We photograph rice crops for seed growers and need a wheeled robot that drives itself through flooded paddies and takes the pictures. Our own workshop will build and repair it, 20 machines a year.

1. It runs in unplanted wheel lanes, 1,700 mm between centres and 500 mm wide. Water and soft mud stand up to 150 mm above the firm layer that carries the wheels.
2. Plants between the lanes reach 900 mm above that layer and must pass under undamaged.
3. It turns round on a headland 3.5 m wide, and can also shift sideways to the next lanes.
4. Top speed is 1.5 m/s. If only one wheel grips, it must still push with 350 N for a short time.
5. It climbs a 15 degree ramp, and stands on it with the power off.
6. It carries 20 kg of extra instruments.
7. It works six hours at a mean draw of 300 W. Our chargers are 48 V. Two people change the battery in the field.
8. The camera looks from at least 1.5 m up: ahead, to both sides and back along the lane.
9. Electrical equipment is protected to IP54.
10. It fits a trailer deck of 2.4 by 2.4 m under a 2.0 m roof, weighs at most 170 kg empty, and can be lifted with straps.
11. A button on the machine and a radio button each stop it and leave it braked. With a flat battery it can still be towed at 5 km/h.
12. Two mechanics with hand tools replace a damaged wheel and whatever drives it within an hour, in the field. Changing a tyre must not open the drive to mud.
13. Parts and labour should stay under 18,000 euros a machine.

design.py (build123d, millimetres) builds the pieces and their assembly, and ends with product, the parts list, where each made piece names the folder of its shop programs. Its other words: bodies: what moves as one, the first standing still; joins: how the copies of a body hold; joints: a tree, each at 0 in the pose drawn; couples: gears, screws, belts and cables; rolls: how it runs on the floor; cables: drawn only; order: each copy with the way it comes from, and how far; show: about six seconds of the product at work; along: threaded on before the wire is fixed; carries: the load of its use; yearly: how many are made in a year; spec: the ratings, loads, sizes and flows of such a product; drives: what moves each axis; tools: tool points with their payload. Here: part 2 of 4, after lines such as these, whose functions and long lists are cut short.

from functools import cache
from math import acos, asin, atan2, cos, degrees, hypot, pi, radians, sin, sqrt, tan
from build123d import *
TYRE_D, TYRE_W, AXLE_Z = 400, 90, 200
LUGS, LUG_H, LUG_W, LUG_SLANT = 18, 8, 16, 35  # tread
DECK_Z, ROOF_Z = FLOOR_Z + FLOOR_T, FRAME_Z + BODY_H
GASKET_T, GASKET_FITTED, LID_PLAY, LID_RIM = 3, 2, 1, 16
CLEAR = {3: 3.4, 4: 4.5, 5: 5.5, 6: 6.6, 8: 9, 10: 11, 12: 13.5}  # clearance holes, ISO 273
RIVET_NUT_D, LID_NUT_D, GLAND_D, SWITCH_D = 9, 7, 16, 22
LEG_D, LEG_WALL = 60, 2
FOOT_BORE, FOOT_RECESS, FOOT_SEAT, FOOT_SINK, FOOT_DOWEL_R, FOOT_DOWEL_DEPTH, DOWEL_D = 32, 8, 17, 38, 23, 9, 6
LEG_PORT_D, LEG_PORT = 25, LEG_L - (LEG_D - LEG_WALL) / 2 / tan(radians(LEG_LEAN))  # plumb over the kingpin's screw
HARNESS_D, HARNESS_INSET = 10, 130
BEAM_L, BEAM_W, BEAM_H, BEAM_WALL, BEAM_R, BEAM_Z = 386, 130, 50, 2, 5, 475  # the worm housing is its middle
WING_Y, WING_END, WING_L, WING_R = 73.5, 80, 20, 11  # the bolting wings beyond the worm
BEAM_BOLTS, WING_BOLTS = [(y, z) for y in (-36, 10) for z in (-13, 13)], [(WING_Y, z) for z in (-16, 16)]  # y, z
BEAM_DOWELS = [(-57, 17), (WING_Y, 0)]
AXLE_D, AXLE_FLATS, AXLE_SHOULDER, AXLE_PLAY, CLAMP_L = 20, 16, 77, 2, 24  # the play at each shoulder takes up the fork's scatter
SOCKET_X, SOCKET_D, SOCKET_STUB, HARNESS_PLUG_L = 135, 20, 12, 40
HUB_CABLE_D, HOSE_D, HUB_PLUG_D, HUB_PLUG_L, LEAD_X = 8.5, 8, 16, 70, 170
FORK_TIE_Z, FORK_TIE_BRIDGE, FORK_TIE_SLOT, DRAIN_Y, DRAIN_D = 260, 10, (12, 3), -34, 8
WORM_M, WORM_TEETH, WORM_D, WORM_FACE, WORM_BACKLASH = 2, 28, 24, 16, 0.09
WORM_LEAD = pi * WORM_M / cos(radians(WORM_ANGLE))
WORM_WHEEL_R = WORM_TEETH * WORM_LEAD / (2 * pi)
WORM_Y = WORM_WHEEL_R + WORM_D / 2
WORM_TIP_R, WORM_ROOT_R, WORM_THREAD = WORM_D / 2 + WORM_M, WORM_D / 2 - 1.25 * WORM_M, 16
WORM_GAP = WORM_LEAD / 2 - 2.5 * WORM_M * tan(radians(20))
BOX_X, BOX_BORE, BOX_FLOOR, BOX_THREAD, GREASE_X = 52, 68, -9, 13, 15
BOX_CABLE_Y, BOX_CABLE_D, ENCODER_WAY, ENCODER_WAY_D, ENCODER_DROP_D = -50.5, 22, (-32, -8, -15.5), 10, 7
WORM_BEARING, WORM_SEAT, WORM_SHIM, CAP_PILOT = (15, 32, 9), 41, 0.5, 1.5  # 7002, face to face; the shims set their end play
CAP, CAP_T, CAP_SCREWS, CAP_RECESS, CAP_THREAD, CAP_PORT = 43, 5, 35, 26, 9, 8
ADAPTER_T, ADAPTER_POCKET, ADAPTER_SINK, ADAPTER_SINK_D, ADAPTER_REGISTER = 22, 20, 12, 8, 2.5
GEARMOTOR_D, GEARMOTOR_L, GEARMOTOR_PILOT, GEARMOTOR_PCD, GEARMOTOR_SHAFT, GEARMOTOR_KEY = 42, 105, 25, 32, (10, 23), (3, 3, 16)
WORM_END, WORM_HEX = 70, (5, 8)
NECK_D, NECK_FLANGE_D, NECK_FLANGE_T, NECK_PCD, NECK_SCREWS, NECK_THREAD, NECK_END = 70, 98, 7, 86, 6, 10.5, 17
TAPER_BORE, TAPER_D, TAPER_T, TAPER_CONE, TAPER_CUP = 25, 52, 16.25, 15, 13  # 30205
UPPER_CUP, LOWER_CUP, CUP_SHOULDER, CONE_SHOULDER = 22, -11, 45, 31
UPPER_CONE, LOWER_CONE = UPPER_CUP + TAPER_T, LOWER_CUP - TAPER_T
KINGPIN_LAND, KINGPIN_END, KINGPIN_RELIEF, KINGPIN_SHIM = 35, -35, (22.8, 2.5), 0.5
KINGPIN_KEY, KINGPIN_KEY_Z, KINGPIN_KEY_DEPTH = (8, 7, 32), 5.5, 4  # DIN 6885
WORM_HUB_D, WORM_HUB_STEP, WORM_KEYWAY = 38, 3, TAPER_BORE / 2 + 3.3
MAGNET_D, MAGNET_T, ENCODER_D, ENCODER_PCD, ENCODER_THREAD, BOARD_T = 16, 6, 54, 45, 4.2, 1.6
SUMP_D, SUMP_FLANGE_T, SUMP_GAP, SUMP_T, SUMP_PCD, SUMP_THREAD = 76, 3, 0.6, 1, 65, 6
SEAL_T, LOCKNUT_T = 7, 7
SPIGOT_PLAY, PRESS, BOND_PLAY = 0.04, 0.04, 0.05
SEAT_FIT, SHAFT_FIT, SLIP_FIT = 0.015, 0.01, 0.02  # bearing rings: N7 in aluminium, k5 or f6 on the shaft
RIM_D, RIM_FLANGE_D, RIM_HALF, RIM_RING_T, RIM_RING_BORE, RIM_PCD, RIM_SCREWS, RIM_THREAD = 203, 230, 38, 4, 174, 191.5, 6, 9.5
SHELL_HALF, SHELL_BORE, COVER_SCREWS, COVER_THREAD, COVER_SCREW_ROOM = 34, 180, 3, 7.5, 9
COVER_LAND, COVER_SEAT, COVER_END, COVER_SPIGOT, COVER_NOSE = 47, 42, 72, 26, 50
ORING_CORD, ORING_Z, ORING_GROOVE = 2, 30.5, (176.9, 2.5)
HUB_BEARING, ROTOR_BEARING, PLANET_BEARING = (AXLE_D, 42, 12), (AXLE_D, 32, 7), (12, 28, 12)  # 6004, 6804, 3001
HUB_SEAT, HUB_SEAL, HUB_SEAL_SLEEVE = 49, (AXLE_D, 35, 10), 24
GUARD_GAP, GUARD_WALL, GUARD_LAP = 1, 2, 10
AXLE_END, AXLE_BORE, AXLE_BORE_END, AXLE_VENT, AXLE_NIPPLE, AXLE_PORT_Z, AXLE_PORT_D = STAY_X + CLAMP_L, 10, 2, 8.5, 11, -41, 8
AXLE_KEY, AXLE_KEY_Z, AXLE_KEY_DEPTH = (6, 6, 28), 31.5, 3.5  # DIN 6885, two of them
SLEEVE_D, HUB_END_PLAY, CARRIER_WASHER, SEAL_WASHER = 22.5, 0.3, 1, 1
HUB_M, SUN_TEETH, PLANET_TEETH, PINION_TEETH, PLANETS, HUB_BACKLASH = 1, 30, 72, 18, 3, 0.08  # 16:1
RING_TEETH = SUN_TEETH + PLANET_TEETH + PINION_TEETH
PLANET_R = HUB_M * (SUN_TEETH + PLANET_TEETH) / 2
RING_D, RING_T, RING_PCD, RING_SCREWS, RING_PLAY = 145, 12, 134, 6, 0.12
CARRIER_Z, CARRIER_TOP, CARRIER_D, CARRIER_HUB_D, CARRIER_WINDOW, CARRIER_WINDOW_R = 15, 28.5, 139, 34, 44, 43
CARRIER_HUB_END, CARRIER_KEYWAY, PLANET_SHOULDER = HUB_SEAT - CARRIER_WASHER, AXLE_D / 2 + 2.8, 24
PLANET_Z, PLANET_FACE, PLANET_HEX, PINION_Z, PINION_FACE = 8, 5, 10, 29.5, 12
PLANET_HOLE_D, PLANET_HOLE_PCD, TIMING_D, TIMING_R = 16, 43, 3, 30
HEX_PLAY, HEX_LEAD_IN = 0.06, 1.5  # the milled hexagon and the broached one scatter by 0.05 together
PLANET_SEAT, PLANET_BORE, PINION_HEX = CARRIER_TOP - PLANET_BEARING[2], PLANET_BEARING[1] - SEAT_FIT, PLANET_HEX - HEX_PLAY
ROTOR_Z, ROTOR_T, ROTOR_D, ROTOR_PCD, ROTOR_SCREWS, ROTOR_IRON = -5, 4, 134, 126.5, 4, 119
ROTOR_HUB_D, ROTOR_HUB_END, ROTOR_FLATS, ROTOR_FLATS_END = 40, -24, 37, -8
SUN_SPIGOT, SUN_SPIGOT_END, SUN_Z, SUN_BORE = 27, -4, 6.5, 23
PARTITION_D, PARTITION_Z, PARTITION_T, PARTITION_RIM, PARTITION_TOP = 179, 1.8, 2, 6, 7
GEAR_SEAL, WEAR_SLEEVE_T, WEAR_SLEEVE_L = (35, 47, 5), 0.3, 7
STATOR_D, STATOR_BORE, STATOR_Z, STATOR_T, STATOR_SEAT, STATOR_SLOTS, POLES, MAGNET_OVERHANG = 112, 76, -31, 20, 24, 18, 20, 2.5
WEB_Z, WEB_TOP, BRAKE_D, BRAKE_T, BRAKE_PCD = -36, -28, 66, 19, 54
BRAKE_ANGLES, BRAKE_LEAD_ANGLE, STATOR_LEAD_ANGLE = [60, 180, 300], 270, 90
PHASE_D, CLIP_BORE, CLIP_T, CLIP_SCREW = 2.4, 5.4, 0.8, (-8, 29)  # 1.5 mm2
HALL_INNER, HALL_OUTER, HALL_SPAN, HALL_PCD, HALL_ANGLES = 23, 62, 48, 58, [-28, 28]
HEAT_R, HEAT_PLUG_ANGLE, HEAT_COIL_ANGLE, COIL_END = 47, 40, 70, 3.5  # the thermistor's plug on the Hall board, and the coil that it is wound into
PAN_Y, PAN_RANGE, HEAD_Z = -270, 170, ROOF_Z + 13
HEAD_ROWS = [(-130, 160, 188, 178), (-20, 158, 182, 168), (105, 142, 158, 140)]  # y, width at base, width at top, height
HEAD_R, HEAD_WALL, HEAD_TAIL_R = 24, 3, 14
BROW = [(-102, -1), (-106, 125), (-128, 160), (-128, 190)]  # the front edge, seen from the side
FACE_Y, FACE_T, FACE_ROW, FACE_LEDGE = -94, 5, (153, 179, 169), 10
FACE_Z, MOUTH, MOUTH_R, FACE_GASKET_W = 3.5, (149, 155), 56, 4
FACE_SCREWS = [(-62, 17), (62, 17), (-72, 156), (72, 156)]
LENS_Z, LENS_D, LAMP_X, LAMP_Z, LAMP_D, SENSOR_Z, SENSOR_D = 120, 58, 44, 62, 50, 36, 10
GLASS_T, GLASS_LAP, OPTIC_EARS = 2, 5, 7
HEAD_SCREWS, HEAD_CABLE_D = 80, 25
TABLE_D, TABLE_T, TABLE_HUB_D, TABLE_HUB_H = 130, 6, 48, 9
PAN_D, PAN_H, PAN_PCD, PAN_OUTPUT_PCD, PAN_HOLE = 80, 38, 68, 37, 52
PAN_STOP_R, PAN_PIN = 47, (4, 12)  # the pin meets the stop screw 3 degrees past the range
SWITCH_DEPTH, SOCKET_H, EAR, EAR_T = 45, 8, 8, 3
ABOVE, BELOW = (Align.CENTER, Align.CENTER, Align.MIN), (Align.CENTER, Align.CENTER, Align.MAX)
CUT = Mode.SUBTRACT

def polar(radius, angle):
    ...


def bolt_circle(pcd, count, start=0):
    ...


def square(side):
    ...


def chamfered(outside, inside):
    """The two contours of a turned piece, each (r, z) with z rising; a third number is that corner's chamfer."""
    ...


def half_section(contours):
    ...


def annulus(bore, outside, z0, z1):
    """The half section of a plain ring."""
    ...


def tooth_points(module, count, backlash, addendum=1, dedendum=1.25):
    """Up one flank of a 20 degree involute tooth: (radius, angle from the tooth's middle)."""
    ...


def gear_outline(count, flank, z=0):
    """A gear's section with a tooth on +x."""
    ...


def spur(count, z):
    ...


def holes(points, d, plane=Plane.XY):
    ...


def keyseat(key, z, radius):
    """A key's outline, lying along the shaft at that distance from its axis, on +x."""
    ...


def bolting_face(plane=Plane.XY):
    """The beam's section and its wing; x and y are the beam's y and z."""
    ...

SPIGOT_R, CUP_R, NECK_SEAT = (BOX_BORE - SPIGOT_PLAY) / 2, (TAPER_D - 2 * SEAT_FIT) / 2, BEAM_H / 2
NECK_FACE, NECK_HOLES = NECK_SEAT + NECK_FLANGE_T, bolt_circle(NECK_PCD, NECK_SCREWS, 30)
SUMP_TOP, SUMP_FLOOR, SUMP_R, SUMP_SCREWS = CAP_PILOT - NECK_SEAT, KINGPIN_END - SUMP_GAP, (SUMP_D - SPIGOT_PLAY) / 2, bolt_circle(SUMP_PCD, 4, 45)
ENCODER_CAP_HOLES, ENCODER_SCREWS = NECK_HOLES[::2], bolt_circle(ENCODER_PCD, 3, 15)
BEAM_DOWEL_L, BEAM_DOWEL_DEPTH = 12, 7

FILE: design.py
def make_worm_housing():
    """The middle of the fork's beam. The whole gear is built in it on the bench, and packed with grease."""
    with BuildPart() as housing:
        extrude(bolting_face(Plane.YZ), BOX_X, both=True)
        with BuildSketch():  # between the wings
            with Locations((0, BEAM_W / 2)):
                RectangleRounded(2 * (BOX_X - WING_L), BEAM_W, WING_R, align=(Align.CENTER, Align.MIN))
        extrude(amount=BEAM_H, both=True, mode=CUT)
        with Locations((0, 0, NECK_SEAT)):
            CounterSinkHole(BOX_BORE / 2, BOX_BORE / 2 + 0.4, NECK_SEAT - BOX_FLOOR, 90)
            Hole(CUP_SHOULDER / 2)
        revolve(annulus(0, SUMP_D, -NECK_SEAT, SUMP_TOP), Axis.Z, mode=CUT)
        with Locations(Plane((0, 0, SUMP_TOP), z_dir=(0, 0, -1))):
            CounterSinkHole(CUP_R, CUP_R + 0.4, LOWER_CUP - SUMP_TOP, 90)
        extrude(holes(SUMP_SCREWS, 3, Plane.XY.offset(SUMP_TOP)), SUMP_THREAD, mode=CUT)
        extrude(holes([(WORM_Y, 0)], WORM_BEARING[1], Plane.YZ), BOX_X, both=True, mode=CUT)  # one bore for both bearings; cap and adapter locate them
        extrude(holes([(BOX_CABLE_Y, 0)], BOX_CABLE_D, Plane.YZ), BOX_X, both=True, mode=CUT)  # the motor's lead and plug pass through here
        extrude(holes([ENCODER_WAY[1:]], ENCODER_WAY_D, Plane.YZ.offset(ENCODER_WAY[0])), -BOX_X, mode=CUT)
        extrude(holes([ENCODER_WAY[:2]], ENCODER_DROP_D, Plane.XY.offset(ENCODER_WAY[2] + 2)), -BEAM_H, mode=CUT)
        extrude(holes([(-GREASE_X, 0), (GREASE_X, 0)], 6, Plane.XZ.offset(-WORM_Y)), -BEAM_W, mode=CUT)  # grease goes in on one side of the mesh, and out on the other
        for side, screws in ((-1, ENCODER_CAP_HOLES), (1, NECK_HOLES)):
            end = Plane.YZ.offset(side * BOX_X)
            with Locations(Plane((side * BOX_X, WORM_Y, 0), z_dir=(side, 0, 0))):
                CounterSinkHole(WORM_BEARING[1] / 2, WORM_BEARING[1] / 2 + 0.4, 1, 90)
            extrude(holes([(WORM_Y + y, z) for y, z in square(CAP_SCREWS)], 4, end), -side * CAP_THREAD, mode=CUT)
            extrude(holes(BEAM_BOLTS, 8, end), -side * BOX_THREAD, mode=CUT)
            extrude(holes(WING_BOLTS, 6, end), -side * BOX_THREAD, mode=CUT)
            extrude(holes(BEAM_DOWELS, DOWEL_D, end), -side * BEAM_DOWEL_DEPTH, mode=CUT)
            extrude(holes(screws, 6, Plane.XY.offset(side * NECK_SEAT)), -side * NECK_THREAD, mode=CUT)
    return housing.part


def worm_flange(thickness):
    """A square flange on z = 0 whose pilot holds the worm bearing's outer ring."""
    with BuildPart() as flange:
        with BuildSketch():
            RectangleRounded(CAP, CAP, 4)
        extrude(amount=thickness)
        Cylinder((WORM_BEARING[1] - SPIGOT_PLAY) / 2, CAP_PILOT, align=BELOW)
        Cylinder(CAP_RECESS / 2, CAP_PILOT, align=BELOW, mode=CUT)
        extrude(holes(square(CAP_SCREWS), CLEAR[4]), thickness, mode=CUT)
    return flange.part


def make_worm_cap():  # with its plug out, a hexagon key steers the wheel by hand
    with BuildPart() as cap:
        add(worm_flange(CAP_T))
        Hole(CAP_PORT / 2)
    return cap.part


GEARMOTOR_SCREWS = bolt_circle(GEARMOTOR_PCD, 4)


def make_motor_adapter():
    with BuildPart() as adapter:
        add(worm_flange(ADAPTER_T))
        Hole(ADAPTER_POCKET / 2)
        with Locations((0, 0, ADAPTER_T)):
            Hole(GEARMOTOR_PILOT / 2, ADAPTER_REGISTER)
        extrude(holes(GEARMOTOR_SCREWS, CLEAR[4]), ADAPTER_T, mode=CUT)
        extrude(holes(GEARMOTOR_SCREWS, ADAPTER_SINK_D), ADAPTER_SINK, both=True, mode=CUT)
    return adapter.part


WORM_START, WORM_SOCKET, WORM_JOURNAL, WORM_TURNS = -WORM_SEAT - WORM_BEARING[2], 20, WORM_BEARING[0] + SHAFT_FIT, 3
WORM_SHANK = WORM_ROOT_R - 0.25
WORM = chamfered(
    [(WORM_JOURNAL / 2, WORM_START, 0.5), (WORM_JOURNAL / 2, -WORM_SEAT), (WORM_SHANK, -WORM_SEAT), (WORM_SHANK, -WORM_THREAD), (WORM_TIP_R, -WORM_THREAD),
     (WORM_TIP_R, WORM_THREAD), (WORM_SHANK, WORM_THREAD), (WORM_SHANK, WORM_SEAT), (WORM_JOURNAL / 2, WORM_SEAT), (WORM_JOURNAL / 2, WORM_END, 0.5)],
    [(0, WORM_START), (0, WORM_END)])


def make_worm():  # bought with its wheel as a matched set
    flare = 3 * WORM_M * tan(radians(20))
    with BuildSketch(Plane.XZ) as gap:
        Polygon((WORM_ROOT_R, -WORM_GAP / 2), (WORM_ROOT_R + 3 * WORM_M, -WORM_GAP / 2 - flare), (WORM_ROOT_R + 3 * WORM_M, WORM_GAP / 2 + flare), (WORM_ROOT_R, WORM_GAP / 2), align=None)
    groove = sweep(gap.sketch, Helix(WORM_LEAD, WORM_LEAD, WORM_D / 2), is_frenet=True)
    with BuildPart() as worm:
        revolve(half_section(WORM), Axis.Z)
        for k in range(-WORM_TURNS, WORM_TURNS):
            with Locations((0, 0, k * WORM_LEAD)):
                add(groove, mode=CUT)
        with Locations((0, 0, WORM_END)):
            CounterSinkHole(GEARMOTOR_SHAFT[0] / 2, GEARMOTOR_SHAFT[0] / 2 + 0.4, WORM_SOCKET, 90)
            Box(GEARMOTOR_SHAFT[0] / 2 + 1.4, GEARMOTOR_KEY[0], WORM_SOCKET, align=(Align.MIN, Align.CENTER, Align.MAX), mode=CUT)
        with BuildSketch(Plane.XY.offset(WORM_START)):
            RegularPolygon(WORM_HEX[0] / 2, 6, major_radius=False)
        extrude(amount=WORM_HEX[1], mode=CUT)
    return worm.part


def worm_wheel_section(z):
    """The teeth that the worm's thread leaves at this height, as it rolls past them."""
    hob_r = WORM_TIP_R + 0.25 * WORM_M
    root, tip = WORM_Y - sqrt(hob_r ** 2 - z ** 2), min(WORM_Y - sqrt((WORM_D / 2 - WORM_M) ** 2 - z ** 2), WORM_WHEEL_R + 1.5 * WORM_M)

    def flank(r, side):
        angles = []
        for roll in [radians(k / 2) for k in range(-80, 81)]:
            across = WORM_Y - r * cos(roll)
            if hypot(across, z) <= hob_r + 0.01:
                room = (WORM_GAP - WORM_BACKLASH) / 2 + (hypot(across, z) - WORM_ROOT_R) * tan(radians(20)) + side * WORM_LEAD * atan2(z, across) / (2 * pi)
                angles.append(roll - (r * sin(roll) - room) / WORM_WHEEL_R)
        return r, side * degrees(min(angles))

    flanks, step, edges = [[flank(root + (tip - root) * n / 6, side) for n in range(7)] for side in (-1, 1)], 360 / WORM_TEETH, []
    for k in range(WORM_TEETH):
        at = lambda r, angle: (*polar(r, k * step + angle), z)
        arc = lambda r, a, b: Edge.make_three_point_arc(at(r, a), at(r, (a + b) / 2), at(r, b))
        edges += [Edge.make_spline([at(*point) for point in points]) for points in flanks]
        edges += [arc(tip, flanks[0][-1][1], flanks[1][-1][1]), arc(root, flanks[1][0][1], step + flanks[0][0][1])]
    return Face(Wire(edges))


WORM_HUB_ENDS = LOWER_CONE + TAPER_CONE, UPPER_CONE - TAPER_CONE - KINGPIN_SHIM
WORM_HUB = chamfered(
    [(CONE_SHOULDER / 2, WORM_HUB_ENDS[0]), (CONE_SHOULDER / 2, WORM_HUB_ENDS[0] + WORM_HUB_STEP), (WORM_HUB_D / 2, WORM_HUB_ENDS[0] + WORM_HUB_STEP, 0.5),
     (WORM_HUB_D / 2, WORM_HUB_ENDS[1] - WORM_HUB_STEP, 0.5), (CONE_SHOULDER / 2, WORM_HUB_ENDS[1] - WORM_HUB_STEP), (CONE_SHOULDER / 2, WORM_HUB_ENDS[1])],
    [(TAPER_BORE / 2 + 0.015, WORM_HUB_ENDS[0], 0.5), (TAPER_BORE / 2 + 0.015, WORM_HUB_ENDS[1], 0.5)])


def make_worm_wheel():  # throated; the locknut clamps its hub between the cones, clear of their cages, and the shim sets the rollers
    with BuildPart() as wheel:
        loft([worm_wheel_section(k * WORM_FACE / 4) for k in range(-2, 3)])
        Hole(WORM_HUB_D / 2 - 2)
        revolve(half_section(WORM_HUB), Axis.Z)
        Box(WORM_KEYWAY, KINGPIN_KEY[0], 2 * UPPER_CONE, align=(Align.MIN, Align.CENTER, Align.CENTER), mode=CUT)
    return wheel.part


def make_encoder_board():
    with BuildPart() as board:
        Cylinder(ENCODER_D / 2, BOARD_T, align=ABOVE)
        extrude(holes(ENCODER_SCREWS, 3.2), BOARD_T, mode=CUT)
    return board.part


# ---------------------------------------------------------------- hub drive
JOURNAL, MOTOR_SEAT, HUB_BEARING_END = AXLE_D - SLIP_FIT, HUB_END_PLAY - HUB_SEAT, HUB_SEAT + HUB_BEARING[2]
AXLE = chamfered(
    [(JOURNAL / 2, -AXLE_END, 1), (JOURNAL / 2, MOTOR_SEAT), ((STATOR_SEAT + PRESS) / 2, MOTOR_SEAT, 0.4), ((STATOR_SEAT + PRESS) / 2, WEB_TOP), (13.5, WEB_TOP),
     (13.5, ROTOR_HUB_END - 1.5), (SLEEVE_D / 2, ROTOR_HUB_END - 1.5), (SLEEVE_D / 2, ROTOR_HUB_END), (JOURNAL / 2, ROTOR_HUB_END), (JOURNAL / 2, AXLE_END, 1)],
    [(AXLE_BORE / 2, -AXLE_END), (AXLE_BORE / 2, AXLE_BORE_END), (AXLE_VENT / 2, AXLE_BORE_END + 0.3 * (AXLE_BORE - AXLE_VENT)),
     (AXLE_VENT / 2, AXLE_END - AXLE_NIPPLE), (5, AXLE_END - AXLE_NIPPLE), (5, AXLE_END)])
KEY_SIDES = [Rot(0, 0, 90), Rot(0, 0, -90)]


def make_axle():  # the cable comes in at one end, and the hub breathes through the other; the stator carrier's seat is knurled
    with BuildPart() as axle:
        revolve(half_section(AXLE), Axis.Z)
        for z, way in ((-AXLE_SHOULDER, BELOW), (AXLE_SHOULDER, ABOVE)):
            with Locations(*[(s * (AXLE_FLATS + AXLE_D) / 2, 0, z) for s in (-1, 1)]):
                Box(AXLE_D, AXLE_D, AXLE_END - AXLE_SHOULDER, align=way, mode=CUT)
        extrude(holes([(0, AXLE_PORT_Z)], AXLE_PORT_D, Plane.XZ), STATOR_SEAT, both=True, mode=CUT)  # for the phases and the brake's lead
        extrude(holes([(0, AXLE_PORT_Z)], AXLE_PORT_D, Plane.YZ), STATOR_SEAT, mode=CUT)  # for the Hall board's
        for side in KEY_SIDES:
            extrude(side * keyseat(AXLE_KEY, AXLE_KEY_Z, AXLE_D / 2 - AXLE_KEY_DEPTH), AXLE_KEY[1], mode=CUT)
    return axle.part


ROTOR_SEAT = ROTOR_HUB_END + 2 * ROTOR_BEARING[2]
SLEEVE = chamfered([(SLEEVE_D / 2, ROTOR_SEAT), (SLEEVE_D / 2, CARRIER_Z)], [(AXLE_D / 2 + 0.025, ROTOR_SEAT, 0.3), (AXLE_D / 2 + 0.025, CARRIER_Z, 0.3)])


def make_axle_sleeve():  # it spaces the planet carrier from the rotor's bearings
    with BuildPart() as sleeve:
        revolve(half_section(SLEEVE), Axis.Z)
    return sleeve.part


GUARD_R, GUARD_Z, GUARD_END = COVER_NOSE / 2 + GUARD_GAP, COVER_END - GUARD_LAP, AXLE_SHOULDER - 0.2
SEAL_GUARD = chamfered(
    [(GUARD_R + GUARD_WALL, GUARD_Z, 0.5), (GUARD_R + GUARD_WALL, GUARD_END, 1.5)],
    [(GUARD_R, GUARD_Z, 0.4), (GUARD_R, COVER_END + GUARD_GAP), ((JOURNAL - PRESS) / 2, COVER_END + GUARD_GAP, 0.4), ((JOURNAL - PRESS) / 2, GUARD_END)])


def make_seal_guard():  # it stands still over the cover's nose; their gap is a labyrinth, packed with grease, that keeps mud and straw off the seal
    with BuildPart() as guard:
        revolve(half_section(SEAL_GUARD), Axis.Z)
    return guard.part


PARTITION_FACE, PARTITION_R = PARTITION_Z + PARTITION_T, PARTITION_D / 2
PARTITION_END, PARTITION_BOSS_R = PARTITION_FACE - PARTITION_RIM, GEAR_SEAL[1] / 2 + 4
PARTITION = chamfered(
    [(PARTITION_R + PRESS, PARTITION_END), (PARTITION_R + PRESS, PARTITION_FACE, 0.4), (PARTITION_BOSS_R, PARTITION_FACE), (PARTITION_BOSS_R, PARTITION_TOP, 0.4)],
    [(PARTITION_R - PARTITION_T, PARTITION_END), (PARTITION_R - PARTITION_T, PARTITION_Z), (GEAR_SEAL[1] / 2, PARTITION_Z, 0.4), (GEAR_SEAL[1] / 2, PARTITION_TOP)])


def make_hub_partition():
    """With its lip seal and the rotor's sealed bearings it keeps motor and brake dry. The gears get 30 g of NLGI 1 EP grease, topped up through a ring screw's hole."""
    with BuildPart() as partition:
        revolve(half_section(PARTITION), Axis.Z)
    return partition.part


SHELL_WELL, SHELL_BEAD, SHELL_SLOPE = 187, 14, 10
SHELL = chamfered(
    [(RIM_D / 2, -SHELL_HALF, 0.5), (RIM_D / 2, SHELL_BEAD - SHELL_HALF), (SHELL_WELL / 2, SHELL_BEAD + SHELL_SLOPE - SHELL_HALF), (SHELL_WELL / 2, SHELL_HALF - SHELL_BEAD - SHELL_SLOPE),
     (RIM_D / 2, SHELL_HALF - SHELL_BEAD), (RIM_D / 2, SHELL_HALF, 0.5)],
    [(SHELL_BORE / 2, -SHELL_HALF, 0.8), (SHELL_BORE / 2, PARTITION_END - 2), (PARTITION_R, PARTITION_END), (PARTITION_R, PARTITION_FACE), (PARTITION_R - 1.5, PARTITION_FACE),
     (PARTITION_R - 1.5, PARTITION_FACE + 1.5), (SHELL_BORE / 2, PARTITION_FACE + 2.5), (SHELL_BORE / 2, SHELL_HALF, 0.8)])
RIM_HOLES, COVER_HOLES, RING_HOLES = bolt_circle(RIM_PCD, RIM_SCREWS, 30), bolt_circle(RIM_PCD, COVER_SCREWS), bolt_circle(RING_PCD, RING_SCREWS)


def make_hub_shell():  # the tyre's 8 inch bead seats
    with BuildPart() as shell:
        revolve(half_section(SHELL), Axis.Z)
        for side in (-1, 1):
            extrude(holes(RIM_HOLES, 5, Plane.XY.offset(side * SHELL_HALF)), -side * RIM_THREAD, mode=CUT)
            extrude(holes(COVER_HOLES, 4, Plane.XY.offset(side * SHELL_HALF)), -side * COVER_THREAD, mode=CUT)
    return shell.part


def cover_contours(outer_dish, inner_dish):
    spigot, bore, pilot = (SHELL_BORE - 2 * SPIGOT_PLAY) / 2, (HUB_BEARING[1] - SEAT_FIT) / 2, RIM_RING_BORE / 2 - 0.2
    return chamfered(
        [(spigot, COVER_SPIGOT, 0.8), (spigot, SHELL_HALF), (RIM_D / 2, SHELL_HALF, 0.5), (RIM_D / 2, RIM_HALF, 1), (pilot, RIM_HALF), (pilot, RIM_HALF + 3), *outer_dish,
         (28, 53), (COVER_NOSE / 2, 56), (COVER_NOSE / 2, COVER_END, 0.8)],
        [(85.5, COVER_SPIGOT), (85.5, SHELL_HALF), *inner_dish, (30, HUB_SEAT), (bore, HUB_SEAT, 0.4), (bore, HUB_BEARING_END), (HUB_SEAL[1] / 2, HUB_BEARING_END), (HUB_SEAL[1] / 2, COVER_END, 0.4)])


GEAR_COVER = cover_contours([(75, COVER_LAND), (60, COVER_LAND)], [(80, 39.5), (RING_D / 2, 39.5), (RING_D / 2, COVER_SEAT), (60, COVER_SEAT), (56, 44)])
MOTOR_COVER = cover_contours([(72, 50), (56, 51.5)], [(82, 39.5), (70, 46.5), (56, 48)])  # 5 clear of the stator's leads


def hub_cover(contours, ring_holes):
    """No larger than the bead seat; three screws of its own keep the hub shut while the tyre is changed."""
    with BuildPart() as cover:
        revolve(half_section(contours), Axis.Z)
        revolve(annulus(ORING_GROOVE[0], SHELL_BORE, ORING_Z - ORING_GROOVE[1] / 2, ORING_Z + ORING_GROOVE[1] / 2), Axis.Z, mode=CUT)
        extrude(holes(RIM_HOLES + ring_holes, CLEAR[5]), COVER_END, mode=CUT)
        extrude(holes(COVER_HOLES, CLEAR[4]), COVER_END, mode=CUT)
    return cover.part


def make_gear_cover():
    return hub_cover(GEAR_COVER, RING_HOLES)


def make_motor_cover():
    return hub_cover(MOTOR_COVER, [])


def make_rim_ring():
    with BuildPart() as ring:
        revolve(annulus(RIM_RING_BORE, RIM_FLANGE_D, 0, RIM_RING_T), Axis.Z)
        extrude(holes(RIM_HOLES, CLEAR[5]), RIM_RING_T, mode=CUT)
        extrude(holes(COVER_HOLES, COVER_SCREW_ROOM), RIM_RING_T, mode=CUT)
    return ring.part


STATOR_CARRIER = chamfered(
    [(41, WEB_Z, 0.5), (41, STATOR_Z), ((STATOR_BORE - BOND_PLAY) / 2, STATOR_Z), ((STATOR_BORE - BOND_PLAY) / 2, STATOR_Z + STATOR_T, 0.6)],
    [(STATOR_SEAT / 2, WEB_Z), (STATOR_SEAT / 2, WEB_TOP, 0.4), (BRAKE_D / 2 + 0.5, WEB_TOP), (BRAKE_D / 2 + 0.5, STATOR_Z + STATOR_T, 0.4)])
BRAKE_SCREWS, HALL_SCREWS = [polar(BRAKE_PCD / 2, a) for a in BRAKE_ANGLES], [polar(HALL_PCD / 2, a) for a in HALL_ANGLES]
BRAKE_LEAD, BRAKE_LEAD_HOLE = polar(BRAKE_PCD / 2, BRAKE_LEAD_ANGLE), 5.5


def make_stator_carrier():
    with BuildPart() as carrier:
        revolve(half_section(STATOR_CARRIER), Axis.Z)
        extrude(holes(BRAKE_SCREWS, CLEAR[3]), WEB_Z, mode=CUT)
        extrude(holes([*HALL_SCREWS, CLIP_SCREW], 3), WEB_Z, mode=CUT)
        extrude(holes([BRAKE_LEAD], BRAKE_LEAD_HOLE), WEB_Z, mode=CUT)
    return carrier.part


def make_hall_board():
    with BuildPart() as board:
        with BuildSketch():
            Circle(HALL_OUTER)
            Circle(HALL_INNER, mode=CUT)
            Polygon((0, 0), *[polar(2 * HALL_OUTER, k * HALL_SPAN) for k in (-1, 0, 1)], align=None, mode=Mode.INTERSECT)
        extrude(amount=BOARD_T)
        extrude(holes(HALL_SCREWS, 3.2), BOARD_T, mode=CUT)
    return board.part


ROTOR_FACE, ROTOR_BORE = ROTOR_Z + ROTOR_T, ROTOR_BEARING[1] - SEAT_FIT
ROTOR = chamfered(
    [(ROTOR_HUB_D / 2, ROTOR_HUB_END, 0.8), (ROTOR_HUB_D / 2, ROTOR_Z - 1.5), ((ROTOR_IRON - SPIGOT_PLAY) / 2, ROTOR_Z - 1.5, 0.4), ((ROTOR_IRON - SPIGOT_PLAY) / 2, ROTOR_Z),
     (ROTOR_D / 2, ROTOR_Z), (ROTOR_D / 2, ROTOR_FACE, 0.4), (GEAR_SEAL[0] / 2, ROTOR_FACE), (GEAR_SEAL[0] / 2, SUN_Z, 0.4)],
    [(ROTOR_BORE / 2, ROTOR_HUB_END, 0.4), (ROTOR_BORE / 2, ROTOR_SEAT), (14.5, ROTOR_SEAT), (14.5, SUN_SPIGOT_END), (SUN_SPIGOT / 2, SUN_SPIGOT_END), (SUN_SPIGOT / 2, SUN_Z, 0.3)])
ROTOR_HOLES, ROTOR_VENTS, ROTOR_VENT_D = bolt_circle(ROTOR_PCD, ROTOR_SCREWS, 45), bolt_circle(84, 6), 24


def make_rotor_disc():
    with BuildPart() as disc:
        revolve(half_section(ROTOR), Axis.Z)
        extrude(holes(ROTOR_HOLES, CLEAR[3]), ROTOR_HUB_END, mode=CUT)
        extrude(holes(ROTOR_VENTS, ROTOR_VENT_D), ROTOR_HUB_END, mode=CUT)
        with Locations(*[(0, s * (ROTOR_FLATS + 10) / 2, ROTOR_FLATS_END) for s in (-1, 1)]):  # the flats turn the brake's disc
            Box(ROTOR_HUB_D, 10, ROTOR_HUB_D, align=BELOW, mode=CUT)
    return disc.part


PLANET_TOP, SUN_END = PLANET_Z + PLANET_FACE, CARRIER_Z - 1
SUN = chamfered(
    [((SUN_SPIGOT + PRESS) / 2, SUN_SPIGOT_END, 0.4), ((SUN_SPIGOT + PRESS) / 2, SUN_Z), (HUB_M * (SUN_TEETH + 2) / 2, SUN_Z), (HUB_M * (SUN_TEETH + 2) / 2, SUN_END)],
    [(SUN_BORE / 2, SUN_SPIGOT_END), (SUN_BORE / 2, SUN_END)])


def make_sun_gear():  # its spigot is knurled
    with BuildPart() as sun:
        revolve(half_section(SUN), Axis.Z)
        extrude(spur(SUN_TEETH, SUN_Z), SUN_END - SUN_Z, dir=(0, 0, 1), mode=Mode.INTERSECT)
        revolve(half_section(([p for p in SUN[0] if p[0] < SUN_SPIGOT / 2 + 1], [SUN[1][0], (SUN_BORE / 2, SUN_Z)])), Axis.Z)
    return sun.part


PLANET_CARRIER = chamfered(
    [(CARRIER_D / 2, CARRIER_Z, 0.5), (CARRIER_D / 2, CARRIER_TOP, 0.5), (CARRIER_HUB_D / 2, CARRIER_TOP), (CARRIER_HUB_D / 2, CARRIER_HUB_END, 0.5)],
    [(AXLE_D / 2 + 0.015, CARRIER_Z, 0.3), (AXLE_D / 2 + 0.015, CARRIER_HUB_END, 0.3)])
PLANET_CENTRES, CARRIER_WINDOWS = bolt_circle(2 * PLANET_R, PLANETS), bolt_circle(2 * CARRIER_WINDOW_R, PLANETS, 180 / PLANETS)
CARRIER_TIMING, PLANET_TIMING = bolt_circle(2 * (PLANET_R - TIMING_R), PLANETS), [(-TIMING_R, 0)]


def make_planet_carrier():  # three pins through the timing holes of carrier and wheels hold the planets in step while they meet the sun
    with BuildPart() as carrier:
        revolve(half_section(PLANET_CARRIER), Axis.Z)
        with Locations(*[(x, y, CARRIER_TOP) for x, y in PLANET_CENTRES]):
            CounterSinkHole(PLANET_BORE / 2, PLANET_BORE / 2 + 0.4, PLANET_BEARING[2], 90)
            Hole(PLANET_SHOULDER / 2)
        extrude(holes(CARRIER_WINDOWS, CARRIER_WINDOW), CARRIER_TOP, mode=CUT)
        extrude(holes(CARRIER_TIMING, TIMING_D), CARRIER_TOP, mode=CUT)
        Box(AXLE_KEY[0], 2 * CARRIER_KEYWAY, 2 * CARRIER_HUB_END, mode=CUT)
    return carrier.part


PINION_START, PINION_THREAD = PLANET_Z + 0.2, 10
PINION = chamfered(
    [(PLANET_BEARING[0] / 2, PINION_START, HEX_LEAD_IN), (PLANET_BEARING[0] / 2, CARRIER_TOP), (7.5, CARRIER_TOP), (7.5, PINION_Z), (HUB_M * (PINION_TEETH + 2) / 2, PINION_Z),
     (HUB_M * (PINION_TEETH + 2) / 2, PINION_Z + PINION_FACE)],
    [(0, PINION_START), (0, PINION_Z + PINION_FACE)])


def hexagon(across):
    with BuildSketch() as sketch:
        RegularPolygon(across / 2, 6, major_radius=False)
    return sketch.sketch


def make_planet_pinion():  # a sixth of a turn is 3 of its teeth and 12 of its wheel's, so the hexagon times them whichever way it goes in
    with BuildPart() as pinion:
        revolve(half_section((PINION[0][:-2], [(0, PINION_START), (0, PINION_Z)])), Axis.Z)
        extrude(spur(PINION_TEETH, PINION_Z), PINION_FACE, dir=(0, 0, 1))
        with BuildSketch():
            Circle(PLANET_BEARING[0])
            add(hexagon(PINION_HEX), mode=CUT)
        extrude(amount=PLANET_SEAT, mode=CUT)
        Cylinder(2, PINION_START + PINION_THREAD, align=ABOVE, mode=CUT)
    return pinion.part


PLANET_BOSS, PLANET_HOLES = 16, bolt_circle(PLANET_HOLE_PCD, 6, 30)
PLANET_WHEEL = chamfered(
    [(HUB_M * (PLANET_TEETH + 2) / 2, PLANET_Z), (HUB_M * (PLANET_TEETH + 2) / 2, PLANET_TOP), (PLANET_BOSS / 2, PLANET_TOP), (PLANET_BOSS / 2, PLANET_SEAT)],
    [(PLANET_HEX / 2, PLANET_Z), (PLANET_HEX / 2, PLANET_SEAT)])

def make_planet_wheel():  # all three are turned the same way against their hexagons' flats before their screws clamp them
    with BuildPart() as wheel:
        extrude(spur(PLANET_TEETH, PLANET_Z), PLANET_FACE, dir=(0, 0, 1))
        revolve(annulus(0, PLANET_BOSS, PLANET_TOP, PLANET_SEAT), Axis.Z)
        extrude(hexagon(PLANET_HEX), PLANET_SEAT, mode=CUT)
        extrude(holes(PLANET_HOLES, PLANET_HOLE_D), PLANET_TOP, mode=CUT)
        extrude(holes(PLANET_TIMING, TIMING_D), PLANET_TOP, mode=CUT)
    return wheel.part


RING_Z, RING_FLANK = COVER_SEAT - RING_T, tooth_points(HUB_M, RING_TEETH, -HUB_BACKLASH, addendum=1.25, dedendum=0.9)


def make_ring_gear():  # bought
    with BuildPart() as ring:
        revolve(half_section(chamfered([((RING_D - RING_PLAY) / 2, RING_Z, 0.5), ((RING_D - RING_PLAY) / 2, COVER_SEAT, 0.5)], [(0, RING_Z), (0, COVER_SEAT)])), Axis.Z)
        extrude(gear_outline(RING_TEETH, RING_FLANK), COVER_END, dir=(0, 0, 1), mode=CUT)
        extrude(holes(RING_HOLES, 5), COVER_END, mode=CUT)
    return ring.part


# ---------------------------------------------------------------- head
def head_section(y, base, top, height, z=0, radius=HEAD_R):
    """A rounded trapezium across the head, facing forward."""
    with BuildSketch(Plane.XZ.offset(-y)) as sketch:
        Polygon((-base / 2, z), (base / 2, z), (top / 2, z + height), (-top / 2, z + height), align=None)
        fillet(sketch.vertices(), radius)
    return sketch.sketch


def head_body(wall):
    rows = [(y - wall * (y == HEAD_ROWS[-1][0]), base - 2 * wall, top - 2 * wall, height - 2 * wall) for y, base, top, height in HEAD_ROWS]
    with BuildPart() as body:
        loft([head_section(*row, wall, HEAD_R - wall) for row in rows])
        fillet(body.faces().sort_by(Axis.Y)[-1].edges(), HEAD_TAIL_R - wall)
    return body.part


INSERT_L = 8


def mouth(more, plane):
    """The head's opening behind its face."""
    with BuildSketch(plane) as sketch:
        with Locations((0, FACE_Z + FACE_ROW[2] / 2)):
            RectangleRounded(MOUTH[0] + 2 * more, MOUTH[1] + 2 * more, MOUTH_R + more)
    return sketch.sketch


def make_face_gasket():  # closed-cell EPDM sponge, squeezed by a third
    with BuildPart() as gasket:
        extrude(mouth(0.5 + FACE_GASKET_W, Plane.XY), GASKET_T)
        extrude(mouth(0.5, Plane.XY), GASKET_T, mode=CUT)
    return gasket.part


def make_head_shell():
    base, top, height = FACE_ROW
    with BuildPart() as room:
        add(head_body(HEAD_WALL))
        split(bisect_by=Plane.XZ.offset(-FACE_Y - FACE_LEDGE), keep=Keep.BOTTOM)
        extrude(holes(square(HEAD_SCREWS), 14), INSERT_L + 4, mode=CUT)
    with BuildPart() as shell:
        add(head_body(0))
        add(room.part, mode=CUT)
        extrude(head_section(FACE_Y, base + 0.6, top + 0.6, height + 0.6, FACE_Z - 0.3, HEAD_R - HEAD_WALL), 50, mode=CUT)
        extrude(mouth(0, Plane.XZ.offset(-FACE_Y)), -FACE_LEDGE - 1, mode=CUT)  # leaves the ledge that carries the face
        with BuildSketch(Plane.YZ):
            Polygon(*BROW, (-150, BROW[-1][1]), (-150, BROW[0][1]), align=None)
        extrude(amount=top, both=True, mode=CUT)
        extrude(holes(FACE_SCREWS, 5, Plane.XZ.offset(-FACE_Y)), -FACE_LEDGE - 1, mode=CUT)
        extrude(holes(square(HEAD_SCREWS), 6), INSERT_L + 2, mode=CUT)
        Cylinder(HEAD_CABLE_D / 2, 4 * HEAD_WALL, mode=CUT)
    return shell.part


LAMPS, OPTIC_BOSS = [(-LAMP_X, LAMP_Z), (LAMP_X, LAMP_Z)], 6
CAMERA_EARS, LAMP_EARS = [(s * (LENS_D / 2 + OPTIC_EARS), 0) for s in (-1, 1)], [(0, s * (LAMP_D / 2 + OPTIC_EARS)) for s in (-1, 1)]
OPTIC_SCREWS = [(x, LENS_Z) for x, _ in CAMERA_EARS] + [(x, z + dz) for x, z in LAMPS for _, dz in LAMP_EARS]


def make_head_face():
    """Its back lies on y = 0."""
    front = Plane.XZ.offset(FACE_T)
    with BuildPart() as face:
        extrude(head_section(0, *FACE_ROW, FACE_Z, HEAD_R - HEAD_WALL), FACE_T)
        extrude(mouth(1 + FACE_GASKET_W, Plane.XZ) - mouth(0, Plane.XZ), GASKET_FITTED, mode=CUT)  # the gasket's groove
        for centres, d in (([(0, LENS_Z)], LENS_D), (LAMPS, LAMP_D)):
            extrude(holes(centres, d + 5, front), 1.5)  # bezels
            extrude(holes(centres, d + 0.8, front), GLASS_T, both=True, mode=CUT)
            extrude(holes(centres, d - 2 * GLASS_LAP, Plane.XZ), FACE_T, mode=CUT)
        extrude(holes(OPTIC_SCREWS, 8, Plane.XZ), -OPTIC_BOSS)
        extrude(holes(OPTIC_SCREWS, 2.3, Plane.XZ.offset(2)), -OPTIC_BOSS - 2, mode=CUT)
        extrude(holes([(0, SENSOR_Z)], SENSOR_D, Plane.XZ), FACE_T, mode=CUT)
        extrude(holes(FACE_SCREWS, CLEAR[4], Plane.XZ), FACE_T, mode=CUT)
    return face.part


TABLE_END = -TABLE_T - TABLE_HUB_H
TURNTABLE = chamfered(
    [(TABLE_HUB_D / 2, TABLE_END, 0.8), (TABLE_HUB_D / 2, -TABLE_T), (TABLE_D / 2, -TABLE_T, 1), (TABLE_D / 2, 0, 0.5)],
    [(HEAD_CABLE_D / 2, TABLE_END, 0.8), (HEAD_CABLE_D / 2, 0, 0.8)])
TABLE_SCREWS = bolt_circle(PAN_OUTPUT_PCD, 4)


def make_turntable():
    with BuildPart() as table:
        revolve(half_section(TURNTABLE), Axis.Z)
        extrude(holes(square(HEAD_SCREWS), CLEAR[5]), TABLE_END, mode=CUT)
        extrude(holes(TABLE_SCREWS, 4), TABLE_END, mode=CUT)
        extrude(holes([(0, -PAN_STOP_R)], PAN_PIN[0]), TABLE_END, mode=CUT)
    return table.part


# ---------------------------------------------------------------- bought parts
SCREW_HEADS = {  # across, high, key
    "ISO4762": {3: (5.5, 3, 2.5), 4: (7, 4, 3), 6: (10, 6, 5), 8: (13, 8, 6), 10: (16, 10, 8), 12: (18, 12, 10)},
    "ISO7380": {3: (5.7, 1.65, 2), 4: (7.6, 2.2, 2.5), 5: (9.5, 2.75, 3), 6: (10.5, 3.3, 4)},
}


@cache
def make_screw(standard, d, length):
    across, high, key = SCREW_HEADS[standard][d]
    tip = min(0.12 * d, 0.6)
    with BuildPart() as screw:
        with BuildSketch(Plane.XZ):
            with BuildLine():
                Polyline((across / 2, 0.15 * high), (across / 2, 0), (d / 2, 0), (d / 2, tip - length), (d / 2 - tip, -length), (0, -length), (0, high), (0.6 * key, high))
                if standard == "ISO7380":
                    RadiusArc((0.6 * key, high), (across / 2, 0.15 * high), 0.6 * across)
                else:
                    Polyline((0.6 * key, high), (across / 2 - 0.1 * high, high), (across / 2, 0.9 * high), (across / 2, 0.15 * high))
            make_face()
        revolve(axis=Axis.Z)
        with BuildSketch(Plane.XY.offset(high)):
            RegularPolygon(key / 2, 6, major_radius=False)
        extrude(amount=-0.55 * high, mode=CUT)
    return screw.part


def make_tapping_screw(length=9.5):
    with BuildPart() as screw:
        revolve(half_section(([(0.3, -length), (1.45, 2.3 - length), (1.45, 0), (2.75, 0), (2.75, 1.4), (1.8, 2.4)], [(0, -length), (0, 2.4)])), Axis.Z)
        with Locations((0, 0, 2.4)):
            Box(2.8, 0.7, 2.4, mode=CUT)
            Box(0.7, 2.8, 2.4, mode=CUT)
    return screw.part


def make_ring(bore, outside, z0, z1):
    """Washers, inserts, rivet nuts, magnets, glass and pins."""
    with BuildPart() as ring:
        revolve(annulus(bore, outside, z0, z1), Axis.Z)
    return ring.part


def make_nut(d, across, high, crown=0):
    """A crown holds the nylon insert."""
    corner = across / 2 / cos(radians(30))
    bevel = min(1.01 * corner - across / 2 + 0.1, high / 3)
    with BuildPart() as nut:
        with BuildSketch():
            RegularPolygon(corner, 6)
        extrude(amount=high)
        revolve(half_section(chamfered([(1.01 * corner, 0, bevel), (1.01 * corner, high, bevel)], [(d / 2, 0), (d / 2, high)])), Axis.Z, mode=Mode.INTERSECT)
        if crown:
            revolve(half_section(([(0.47 * across, high), (0.4 * across, high + crown)], [(d / 2, high), (d / 2, high + crown)])), Axis.Z)
    return nut.part


def make_lid_nut(head=1):
    """Its head lies on z = 0."""
    with BuildPart() as nut:
        revolve(half_section(([(LID_NUT_D / 2, -17), (LID_NUT_D / 2, 0), (5, 0), (5, head)], [(0, -17), (0, -15), (2.5, -15), (2.5, -5.5), (2.7, -5.5), (2.7, head)])), Axis.Z)
    return nut.part


def make_inner_ring(size):
    bore, outside, width = size
    with BuildPart() as ring:
        land = (bore + 0.32 * (outside - bore)) / 2
        revolve(half_section(chamfered([(land, 0), (land, width)], [(bore / 2, 0, 0.3), (bore / 2, width, 0.3)])), Axis.Z)
    return ring.part


def make_outer_ring(size):
    """With its balls and seals."""
    bore, outside, width = size
    with BuildPart() as ring:
        land = (bore + 0.32 * (outside - bore)) / 2 + 0.3
        revolve(half_section(chamfered([(outside / 2, 0, 0.3), (outside / 2, width, 0.3)], [(land, 0), (land, width)])), Axis.Z)
    return ring.part


def angular_race(size, gap):
    """An angular contact bearing's inner raceway; its high shoulder lies on z = 0."""
    bore, outside, width = size
    high, low = (bore + outside) / 4 + gap, (bore + 0.25 * (outside - bore)) / 2 + gap
    return [(high, 0), (high, 0.25 * width), (low, 0.5 * width), (low, width)]


def make_angular_inner_ring(size):
    with BuildPart() as ring:
        revolve(half_section(chamfered(angular_race(size, 0), [(size[0] / 2, 0, 0.3), (size[0] / 2, size[2], 0.3)])), Axis.Z)
    return ring.part


def make_angular_outer_ring(size):
    """With its balls."""
    with BuildPart() as ring:
        revolve(half_section(chamfered([(size[1] / 2, 0, 0.3), (size[1] / 2, size[2], 0.3)], angular_race(size, 0.03))), Axis.Z)
    return ring.part


def make_taper_cup():
    """Its back face lies on z = 0."""
    with BuildPart() as cup:
        revolve(half_section(chamfered([(TAPER_D / 2, 0, 1), (TAPER_D / 2, TAPER_CUP, 0.3)], [(20.7, 0), (24, TAPER_CUP)])), Axis.Z)
    return cup.part


def make_taper_cone():
    """With its rollers."""
    start = TAPER_T - TAPER_CONE
    with BuildPart() as cone:
        revolve(half_section(chamfered([(17, start), (20.98, start + 0.2), (23.95, TAPER_CUP), (19, TAPER_CUP + 1.5), (19, TAPER_T)], [(TAPER_BORE / 2, start, 0.3), (TAPER_BORE / 2, TAPER_T, 1)])), Axis.Z)
    return cone.part


def make_lip_seal(bore, outside, width):
    """Its open side lies on z = 0."""
    r, lip = outside / 2 + 0.1, bore / 2 - 0.15
    with BuildPart() as seal:
        with BuildSketch(Plane.XZ):
            Polygon((r, 0.3), (r, width), (lip, width), (lip + 0.9, width - 1.5), (lip + 0.9, width / 2), (lip, 2), (lip + 1, 1), (lip + 2.2, 1), (lip + 2.2, width - 2), (r - 1.4, width - 2), (r - 1.4, 0), (r - 0.3, 0), align=None)
        revolve(axis=Axis.Z)
    return seal.part


def make_hub_seal():
    """A cassette seal's case and lips; its oil side lies on z = 0."""
    r, lip, width = HUB_SEAL[1] / 2 + 0.1, HUB_SEAL_SLEEVE / 2 - 0.1, HUB_SEAL[2]
    lips = [point for z in (1, 3.5, 6) for point in ((lip + 1.5, z - 0.8), (lip, z), (lip + 1.5, z + 1.2))]
    with BuildPart() as seal:
        revolve(half_section(([(r - 0.4, 0), (r, 0.4), (r, width)], [(lip + 1.5, 0), *lips, (lip + 1.5, width - 2), (r - 1.5, width - 2), (r - 1.5, width)])), Axis.Z)
    return seal.part


def make_hub_seal_sleeve():
    """The hardened sleeve and flinger on which those lips run."""
    r, flinger, width = HUB_SEAL_SLEEVE / 2, HUB_SEAL[1] / 2 - 2, HUB_SEAL[2]
    with BuildPart() as sleeve:
        revolve(half_section(chamfered([(r, 0), (r, width - 1.5), (flinger, width - 1.5), (flinger, width)], [((JOURNAL - SLIP_FIT) / 2, 0, 0.5), ((JOURNAL - SLIP_FIT) / 2, width)])), Axis.Z)
    return sleeve.part


def make_v_ring():
    r, high = 0.97 * TABLE_HUB_D / 2, HEAD_Z - TABLE_T - ROOF_Z
    with BuildPart() as ring:
        with BuildSketch(Plane.XZ):
            Polygon((r, high), (r, 2), (r + 4, -0.2), (r + 5, 0.4), (r + 2, 2.6), (r + 5, 2.6), (r + 4, high), align=None)
        revolve(axis=Axis.Z)
    return ring.part


def make_o_ring(bore, cord):
    with BuildPart() as ring:
        Torus((bore + cord) / 2, cord / 2)
    return ring.part


def make_hub_plug():
    """Hangs under z = 0; its coupling sleeve is screwed into the splitter from outside the beam."""
    r = HUB_PLUG_D / 2
    grip = [(5.5, 0), (r, 8), (r + 1.5, 8), (r + 1.5, 30), (r, 30), (r, HUB_PLUG_L)]
    with BuildPart() as plug:
        revolve(half_section(([(radius, z - HUB_PLUG_L) for radius, z in grip], [(0, -HUB_PLUG_L), (0, 0)])), Axis.Z)
    return plug.part


HARNESS_PLUG_NUT = 6


def make_harness_plug():
    """The mouth of its coupling nut lies on z = 0."""
    with BuildPart() as plug:
        revolve(half_section((
            [(12.5, 0), (12.5, 12), (10, 12), (10, HARNESS_PLUG_L - 10), (7, HARNESS_PLUG_L)],
            [(SOCKET_D / 2, 0), (SOCKET_D / 2, HARNESS_PLUG_NUT), (0, HARNESS_PLUG_NUT), (0, HARNESS_PLUG_L)])), Axis.Z)
    return plug.part


def make_vent_plug():
    with BuildPart() as plug:
        revolve(half_section(([(SOCKET_D / 2, -8), (SOCKET_D / 2, 0), (12, 0), (12, 5), (10, 7)], [(6, -8), (6, 3), (0, 3), (0, 7)])), Axis.Z)
    return plug.part


def make_nipple(d, length, across, tip, bore):
    """Grease and hose nipples: the thread lies under z = 0; tip is the contour above the hexagon."""
    with BuildPart() as nipple:
        extrude(hexagon(across), tip[0][1])
        revolve(half_section(([(d / 2, -length), (d / 2, 0), (tip[0][0], 0), *tip], [(0, -length), (0, tip[-1][1])])), Axis.Z)
        if bore:
            Hole(bore / 2)
    return nipple.part


HOSE_BARB, GREASE_BALL, RELIEF_CAP = [(3, 5), (3, 11), (3.4, 11), (2.8, 17)], [(2.4, 3), (2.4, 6), (3.25, 8), (2, 10.5)], [(3, 5), (3, 7), (2, 8)]


def make_cap_plug():
    with BuildPart() as plug:
        revolve(half_section(([(CAP_PORT / 2, -CAP_T), (CAP_PORT / 2, 0), (6, 0), (6, 2)], [(0, -CAP_T), (0, 2)])), Axis.Z)
    return plug.part


def make_leg_plug():
    """A blind grommet, which takes the tube's curve; the tube lies along z."""
    with BuildPart() as neck:
        revolve(annulus(LEG_D - 2 * LEG_WALL - 4, LEG_D, -LEG_D, LEG_D), Axis.Z)
        extrude(holes([(0, 0)], LEG_PORT_D + 0.2, Plane.YZ), LEG_D, mode=Mode.INTERSECT)
    with BuildPart() as plug:
        revolve(annulus(LEG_D, LEG_D + 3, -LEG_D, LEG_D), Axis.Z)
        extrude(holes([(0, 0)], LEG_PORT_D + 5, Plane.YZ), LEG_D, mode=Mode.INTERSECT)
        add(neck.part)
    return plug.part


THUMB_L = 16


def make_thumb_screw():
    with BuildPart() as screw:
        revolve(half_section(chamfered([(2.5, -THUMB_L, 0.5), (2.5, 0), (5, 0), (5, 7.5), (10, 7.5, 0.5), (10, 11.5, 0.5)], [(0, -THUMB_L), (0, 11.5)])), Axis.Z)
    return screw.part


def make_dowel(d, length):
    with BuildPart() as pin:
        revolve(half_section(chamfered([(d / 2, 0, 0.5), (d / 2, length, 0.5)], [(0, 0), (0, length)])), Axis.Z)
    return pin.part


CLIP_Z = WEB_Z - CLIP_T - CLIP_BORE / 2


def make_lead_clip():
    """A P-clip on the stator carrier's web."""
    x, y = CLIP_SCREW
    with BuildPart() as clip:
        with BuildSketch(Plane.XZ.offset(-y)):
            with Locations((0, WEB_Z)):
                Rectangle(4 - x, 2 * CLIP_T, align=Align.MAX)
            with Locations((0, CLIP_Z)):
                Circle(CLIP_BORE / 2 + CLIP_T - 0.05)
                Circle(CLIP_BORE / 2, mode=CUT)
        extrude(amount=4, both=True)
        extrude(holes([CLIP_SCREW], CLEAR[3]), 2 * WEB_Z, mode=CUT)
    return clip.part


def make_locknut():
    with BuildPart() as nut:
        revolve(half_section(([(19, 0), (19, LOCKNUT_T - 1.5), (16, LOCKNUT_T)], [(TAPER_BORE / 2, 0), (TAPER_BORE / 2, LOCKNUT_T)])), Axis.Z)
        with PolarLocations(19, 4):
            Box(4, 5, 2 * LOCKNUT_T, mode=CUT)
    return nut.part


def make_key(key):
    with BuildPart() as bar:
        extrude(keyseat(key, 0, 0), key[1])
    return bar.part


def make_tyre():  # stretched over the bead seats and squeezed between the rim rings
    rim, bead, crown, half = 0.98 * RIM_D / 2, RIM_HALF + 1, TYRE_D / 2, TYRE_W / 2

    def casing(top):
        with BuildSketch(Plane.XZ) as sketch:
            with BuildLine():
                Polyline((RIM_FLANGE_D / 2 + 1, -bead), (rim, -bead), (rim, bead), (RIM_FLANGE_D / 2 + 1, bead))
                shoulder = half - 9 + (top - crown) / 4
                for s in (-1, 1):
                    ThreePointArc((RIM_FLANGE_D / 2 + 1, s * bead), (148, s * (half + (top - crown) / 4)), (top - 16, s * shoulder))
                ThreePointArc((top - 16, -shoulder), (top, 0), (top - 16, shoulder))
            make_face()
        return sketch.sketch

    with BuildPart() as tread:
        for side in (-1, 1):
            with PolarLocations(crown - 20, LUGS, (side + 1) * 90 / LUGS):
                with Locations(Rot(side * LUG_SLANT, 0, 0)):
                    Box(50, LUG_W, 62, align=ABOVE if side > 0 else BELOW)
        Cylinder(crown + 5, LUG_W)
        revolve(casing(crown), Axis.Z, mode=Mode.INTERSECT)
        revolve(casing(crown - LUG_H), Axis.Z)
    return tread.part


STATOR_LUG = polar(47, STATOR_LEAD_ANGLE)


def make_hub_stator():
    with BuildPart() as stator:
        revolve(annulus(STATOR_BORE, STATOR_D, STATOR_Z, STATOR_Z + STATOR_T), Axis.Z)
        with PolarLocations(50, STATOR_SLOTS, 180 / STATOR_SLOTS + STATOR_LEAD_ANGLE):
            with Locations((0, 0, STATOR_Z)):
                Box(15, 2, STATOR_T, align=ABOVE, mode=CUT)
        with BuildSketch(*[Plane.YZ.rotated((0, 0, STATOR_LEAD_ANGLE + k * 360 / STATOR_SLOTS)).offset(43) for k in range(STATOR_SLOTS)]):  # coils
            with Locations((0, STATOR_Z + STATOR_T / 2)):
                RectangleRounded(12.5, STATOR_T + 2 * COIL_END, 3)
        extrude(amount=10)
        with Locations((*STATOR_LUG, STATOR_Z)):  # phase terminal
            Box(7, 6, STATOR_Z - CLIP_Z + 3, align=BELOW)
    return stator.part


def make_hub_rotor():
    with BuildPart() as rotor:
        revolve(annulus(ROTOR_IRON, ROTOR_D, STATOR_Z - MAGNET_OVERHANG, ROTOR_Z), Axis.Z)
        with BuildSketch(Plane.XY.offset(STATOR_Z - MAGNET_OVERHANG)):  # the magnets stand out towards the Hall latches
            Circle(ROTOR_IRON / 2)
            Circle(STATOR_D / 2 + 0.6, mode=CUT)
            with PolarLocations(ROTOR_IRON / 2, POLES):
                Rectangle(10, 2, mode=CUT)
        extrude(amount=STATOR_T + MAGNET_OVERHANG)
        extrude(holes(ROTOR_HOLES, 3, Plane.XY.offset(ROTOR_Z)), -9, mode=CUT)
    return rotor.part


BRAKE_DISC_Z = WEB_TOP + BRAKE_T - 5


def make_brake_body():
    with BuildPart() as brake:
        revolve(annulus(ROTOR_HUB_D + 3, BRAKE_D, WEB_TOP, WEB_TOP + BRAKE_T), Axis.Z)
        revolve(annulus(ROTOR_HUB_D, BRAKE_D - 7, BRAKE_DISC_Z - 0.1, BRAKE_DISC_Z + 2.1), Axis.Z, mode=CUT)
        extrude(holes(BRAKE_SCREWS, 3, Plane.XY.offset(WEB_TOP)), 8, mode=CUT)
    return brake.part


def make_brake_disc():
    with BuildPart() as disc:
        with BuildSketch(Plane.XY.offset(BRAKE_DISC_Z)):
            Circle(BRAKE_D / 2 - 4)
            with BuildSketch(mode=CUT):
                Circle(ROTOR_HUB_D / 2 + 0.1)
                Rectangle(BRAKE_D, ROTOR_FLATS + 0.15, mode=Mode.INTERSECT)
        extrude(amount=2)
    return disc.part


def make_steering_motor():
    """Its flange lies on z = 0."""
    r = GEARMOTOR_D / 2
    with BuildPart() as motor:
        revolve(half_section(chamfered(
            [(GEARMOTOR_PILOT / 2 - 0.02, -2), (GEARMOTOR_PILOT / 2 - 0.02, 0), (r, 0, 0.5), (r, 38), (r - 1, 38), (r - 1, 40), (r, 40), (r, GEARMOTOR_L, 1.5)],
            [(GEARMOTOR_SHAFT[0] / 2 + 0.03, -2), (GEARMOTOR_SHAFT[0] / 2 + 0.03, 14), (0, 14), (0, GEARMOTOR_L)])), Axis.Z)
        extrude(holes(GEARMOTOR_SCREWS, 4), 8, mode=CUT)
    return motor.part


def make_steering_motor_shaft():
    d, length = GEARMOTOR_SHAFT
    with BuildPart() as shaft:
        revolve(half_section(chamfered([(d / 2 - 0.01, -length, 0.5), (d / 2 - 0.01, 14)], [(0, -length), (0, 14)])), Axis.Z)
        extrude(keyseat((GEARMOTOR_KEY[0] - 0.02, 0, GEARMOTOR_KEY[2]), GEARMOTOR_KEY[2] / 2 + 2 - length, 0), d / 2 + 1.2)
    return shaft.part


def make_drain_valve():
    """Its flange lies on z = 0, and its lips are shut."""
    r = DRAIN_D / 2 + 0.3
    with BuildPart() as valve:
        revolve(half_section(([(r, -BEAM_WALL), (r, 0), (r + 2, 0), (r + 2, 1.5), (r - 1, 1.5), (r - 1, 6), (1, 12)], [(r - 2, -BEAM_WALL), (r - 2, 6), (0, 11), (0, 12)])), Axis.Z)
    return valve.part


def make_gland():
    with BuildPart() as gland:
        revolve(half_section(([(8, -8), (8, 0), (7.6, 0), (7.6, 5.5), (10.6, 5.5), (10.6, 19), (7.6, 25)], [(HARNESS_D / 2, -8), (HARNESS_D / 2, 25)])), Axis.Z)
        add(make_nut(15, 19, 3.5))
    return gland.part


SPLITTER, SPLITTER_AT, SPLITTER_PORTS, SPLITTER_PORT_Z = (62, 50, 26), (-16, 8), [(-28, 12), (-8, 9)], -18  # ports: x, diameter
SPLITTER_FACE, SPLITTER_OUTLET = SPLITTER_AT[1] - SPLITTER[1] / 2, [(SOCKET_X - LEAD_X, 0)]


def make_splitter():
    """Hangs under z = 0 on its inlet socket. It has no lead of its own, and passes the beam's mouth upright; the sockets for hub, motor and encoder differ."""
    with BuildPart() as splitter:
        with BuildSketch():
            with Locations(SPLITTER_AT):
                RectangleRounded(*SPLITTER[:2], 4)
        extrude(amount=-SPLITTER[2])
        Cylinder(SOCKET_D / 2, SOCKET_STUB, align=ABOVE)
        extrude(holes(SPLITTER_OUTLET, HUB_PLUG_D, Plane.XY.offset(-SPLITTER[2])), SOCKET_H, mode=CUT)
        for x, d in SPLITTER_PORTS:
            with BuildSketch(Plane.XZ.offset(-SPLITTER_FACE)):
                with Locations((x, SPLITTER_PORT_Z)):
                    Circle(d / 2)
                    with Locations((0, d / 2)):
                        Rectangle(2.5, 2)
            extrude(amount=SOCKET_H)
    return splitter.part
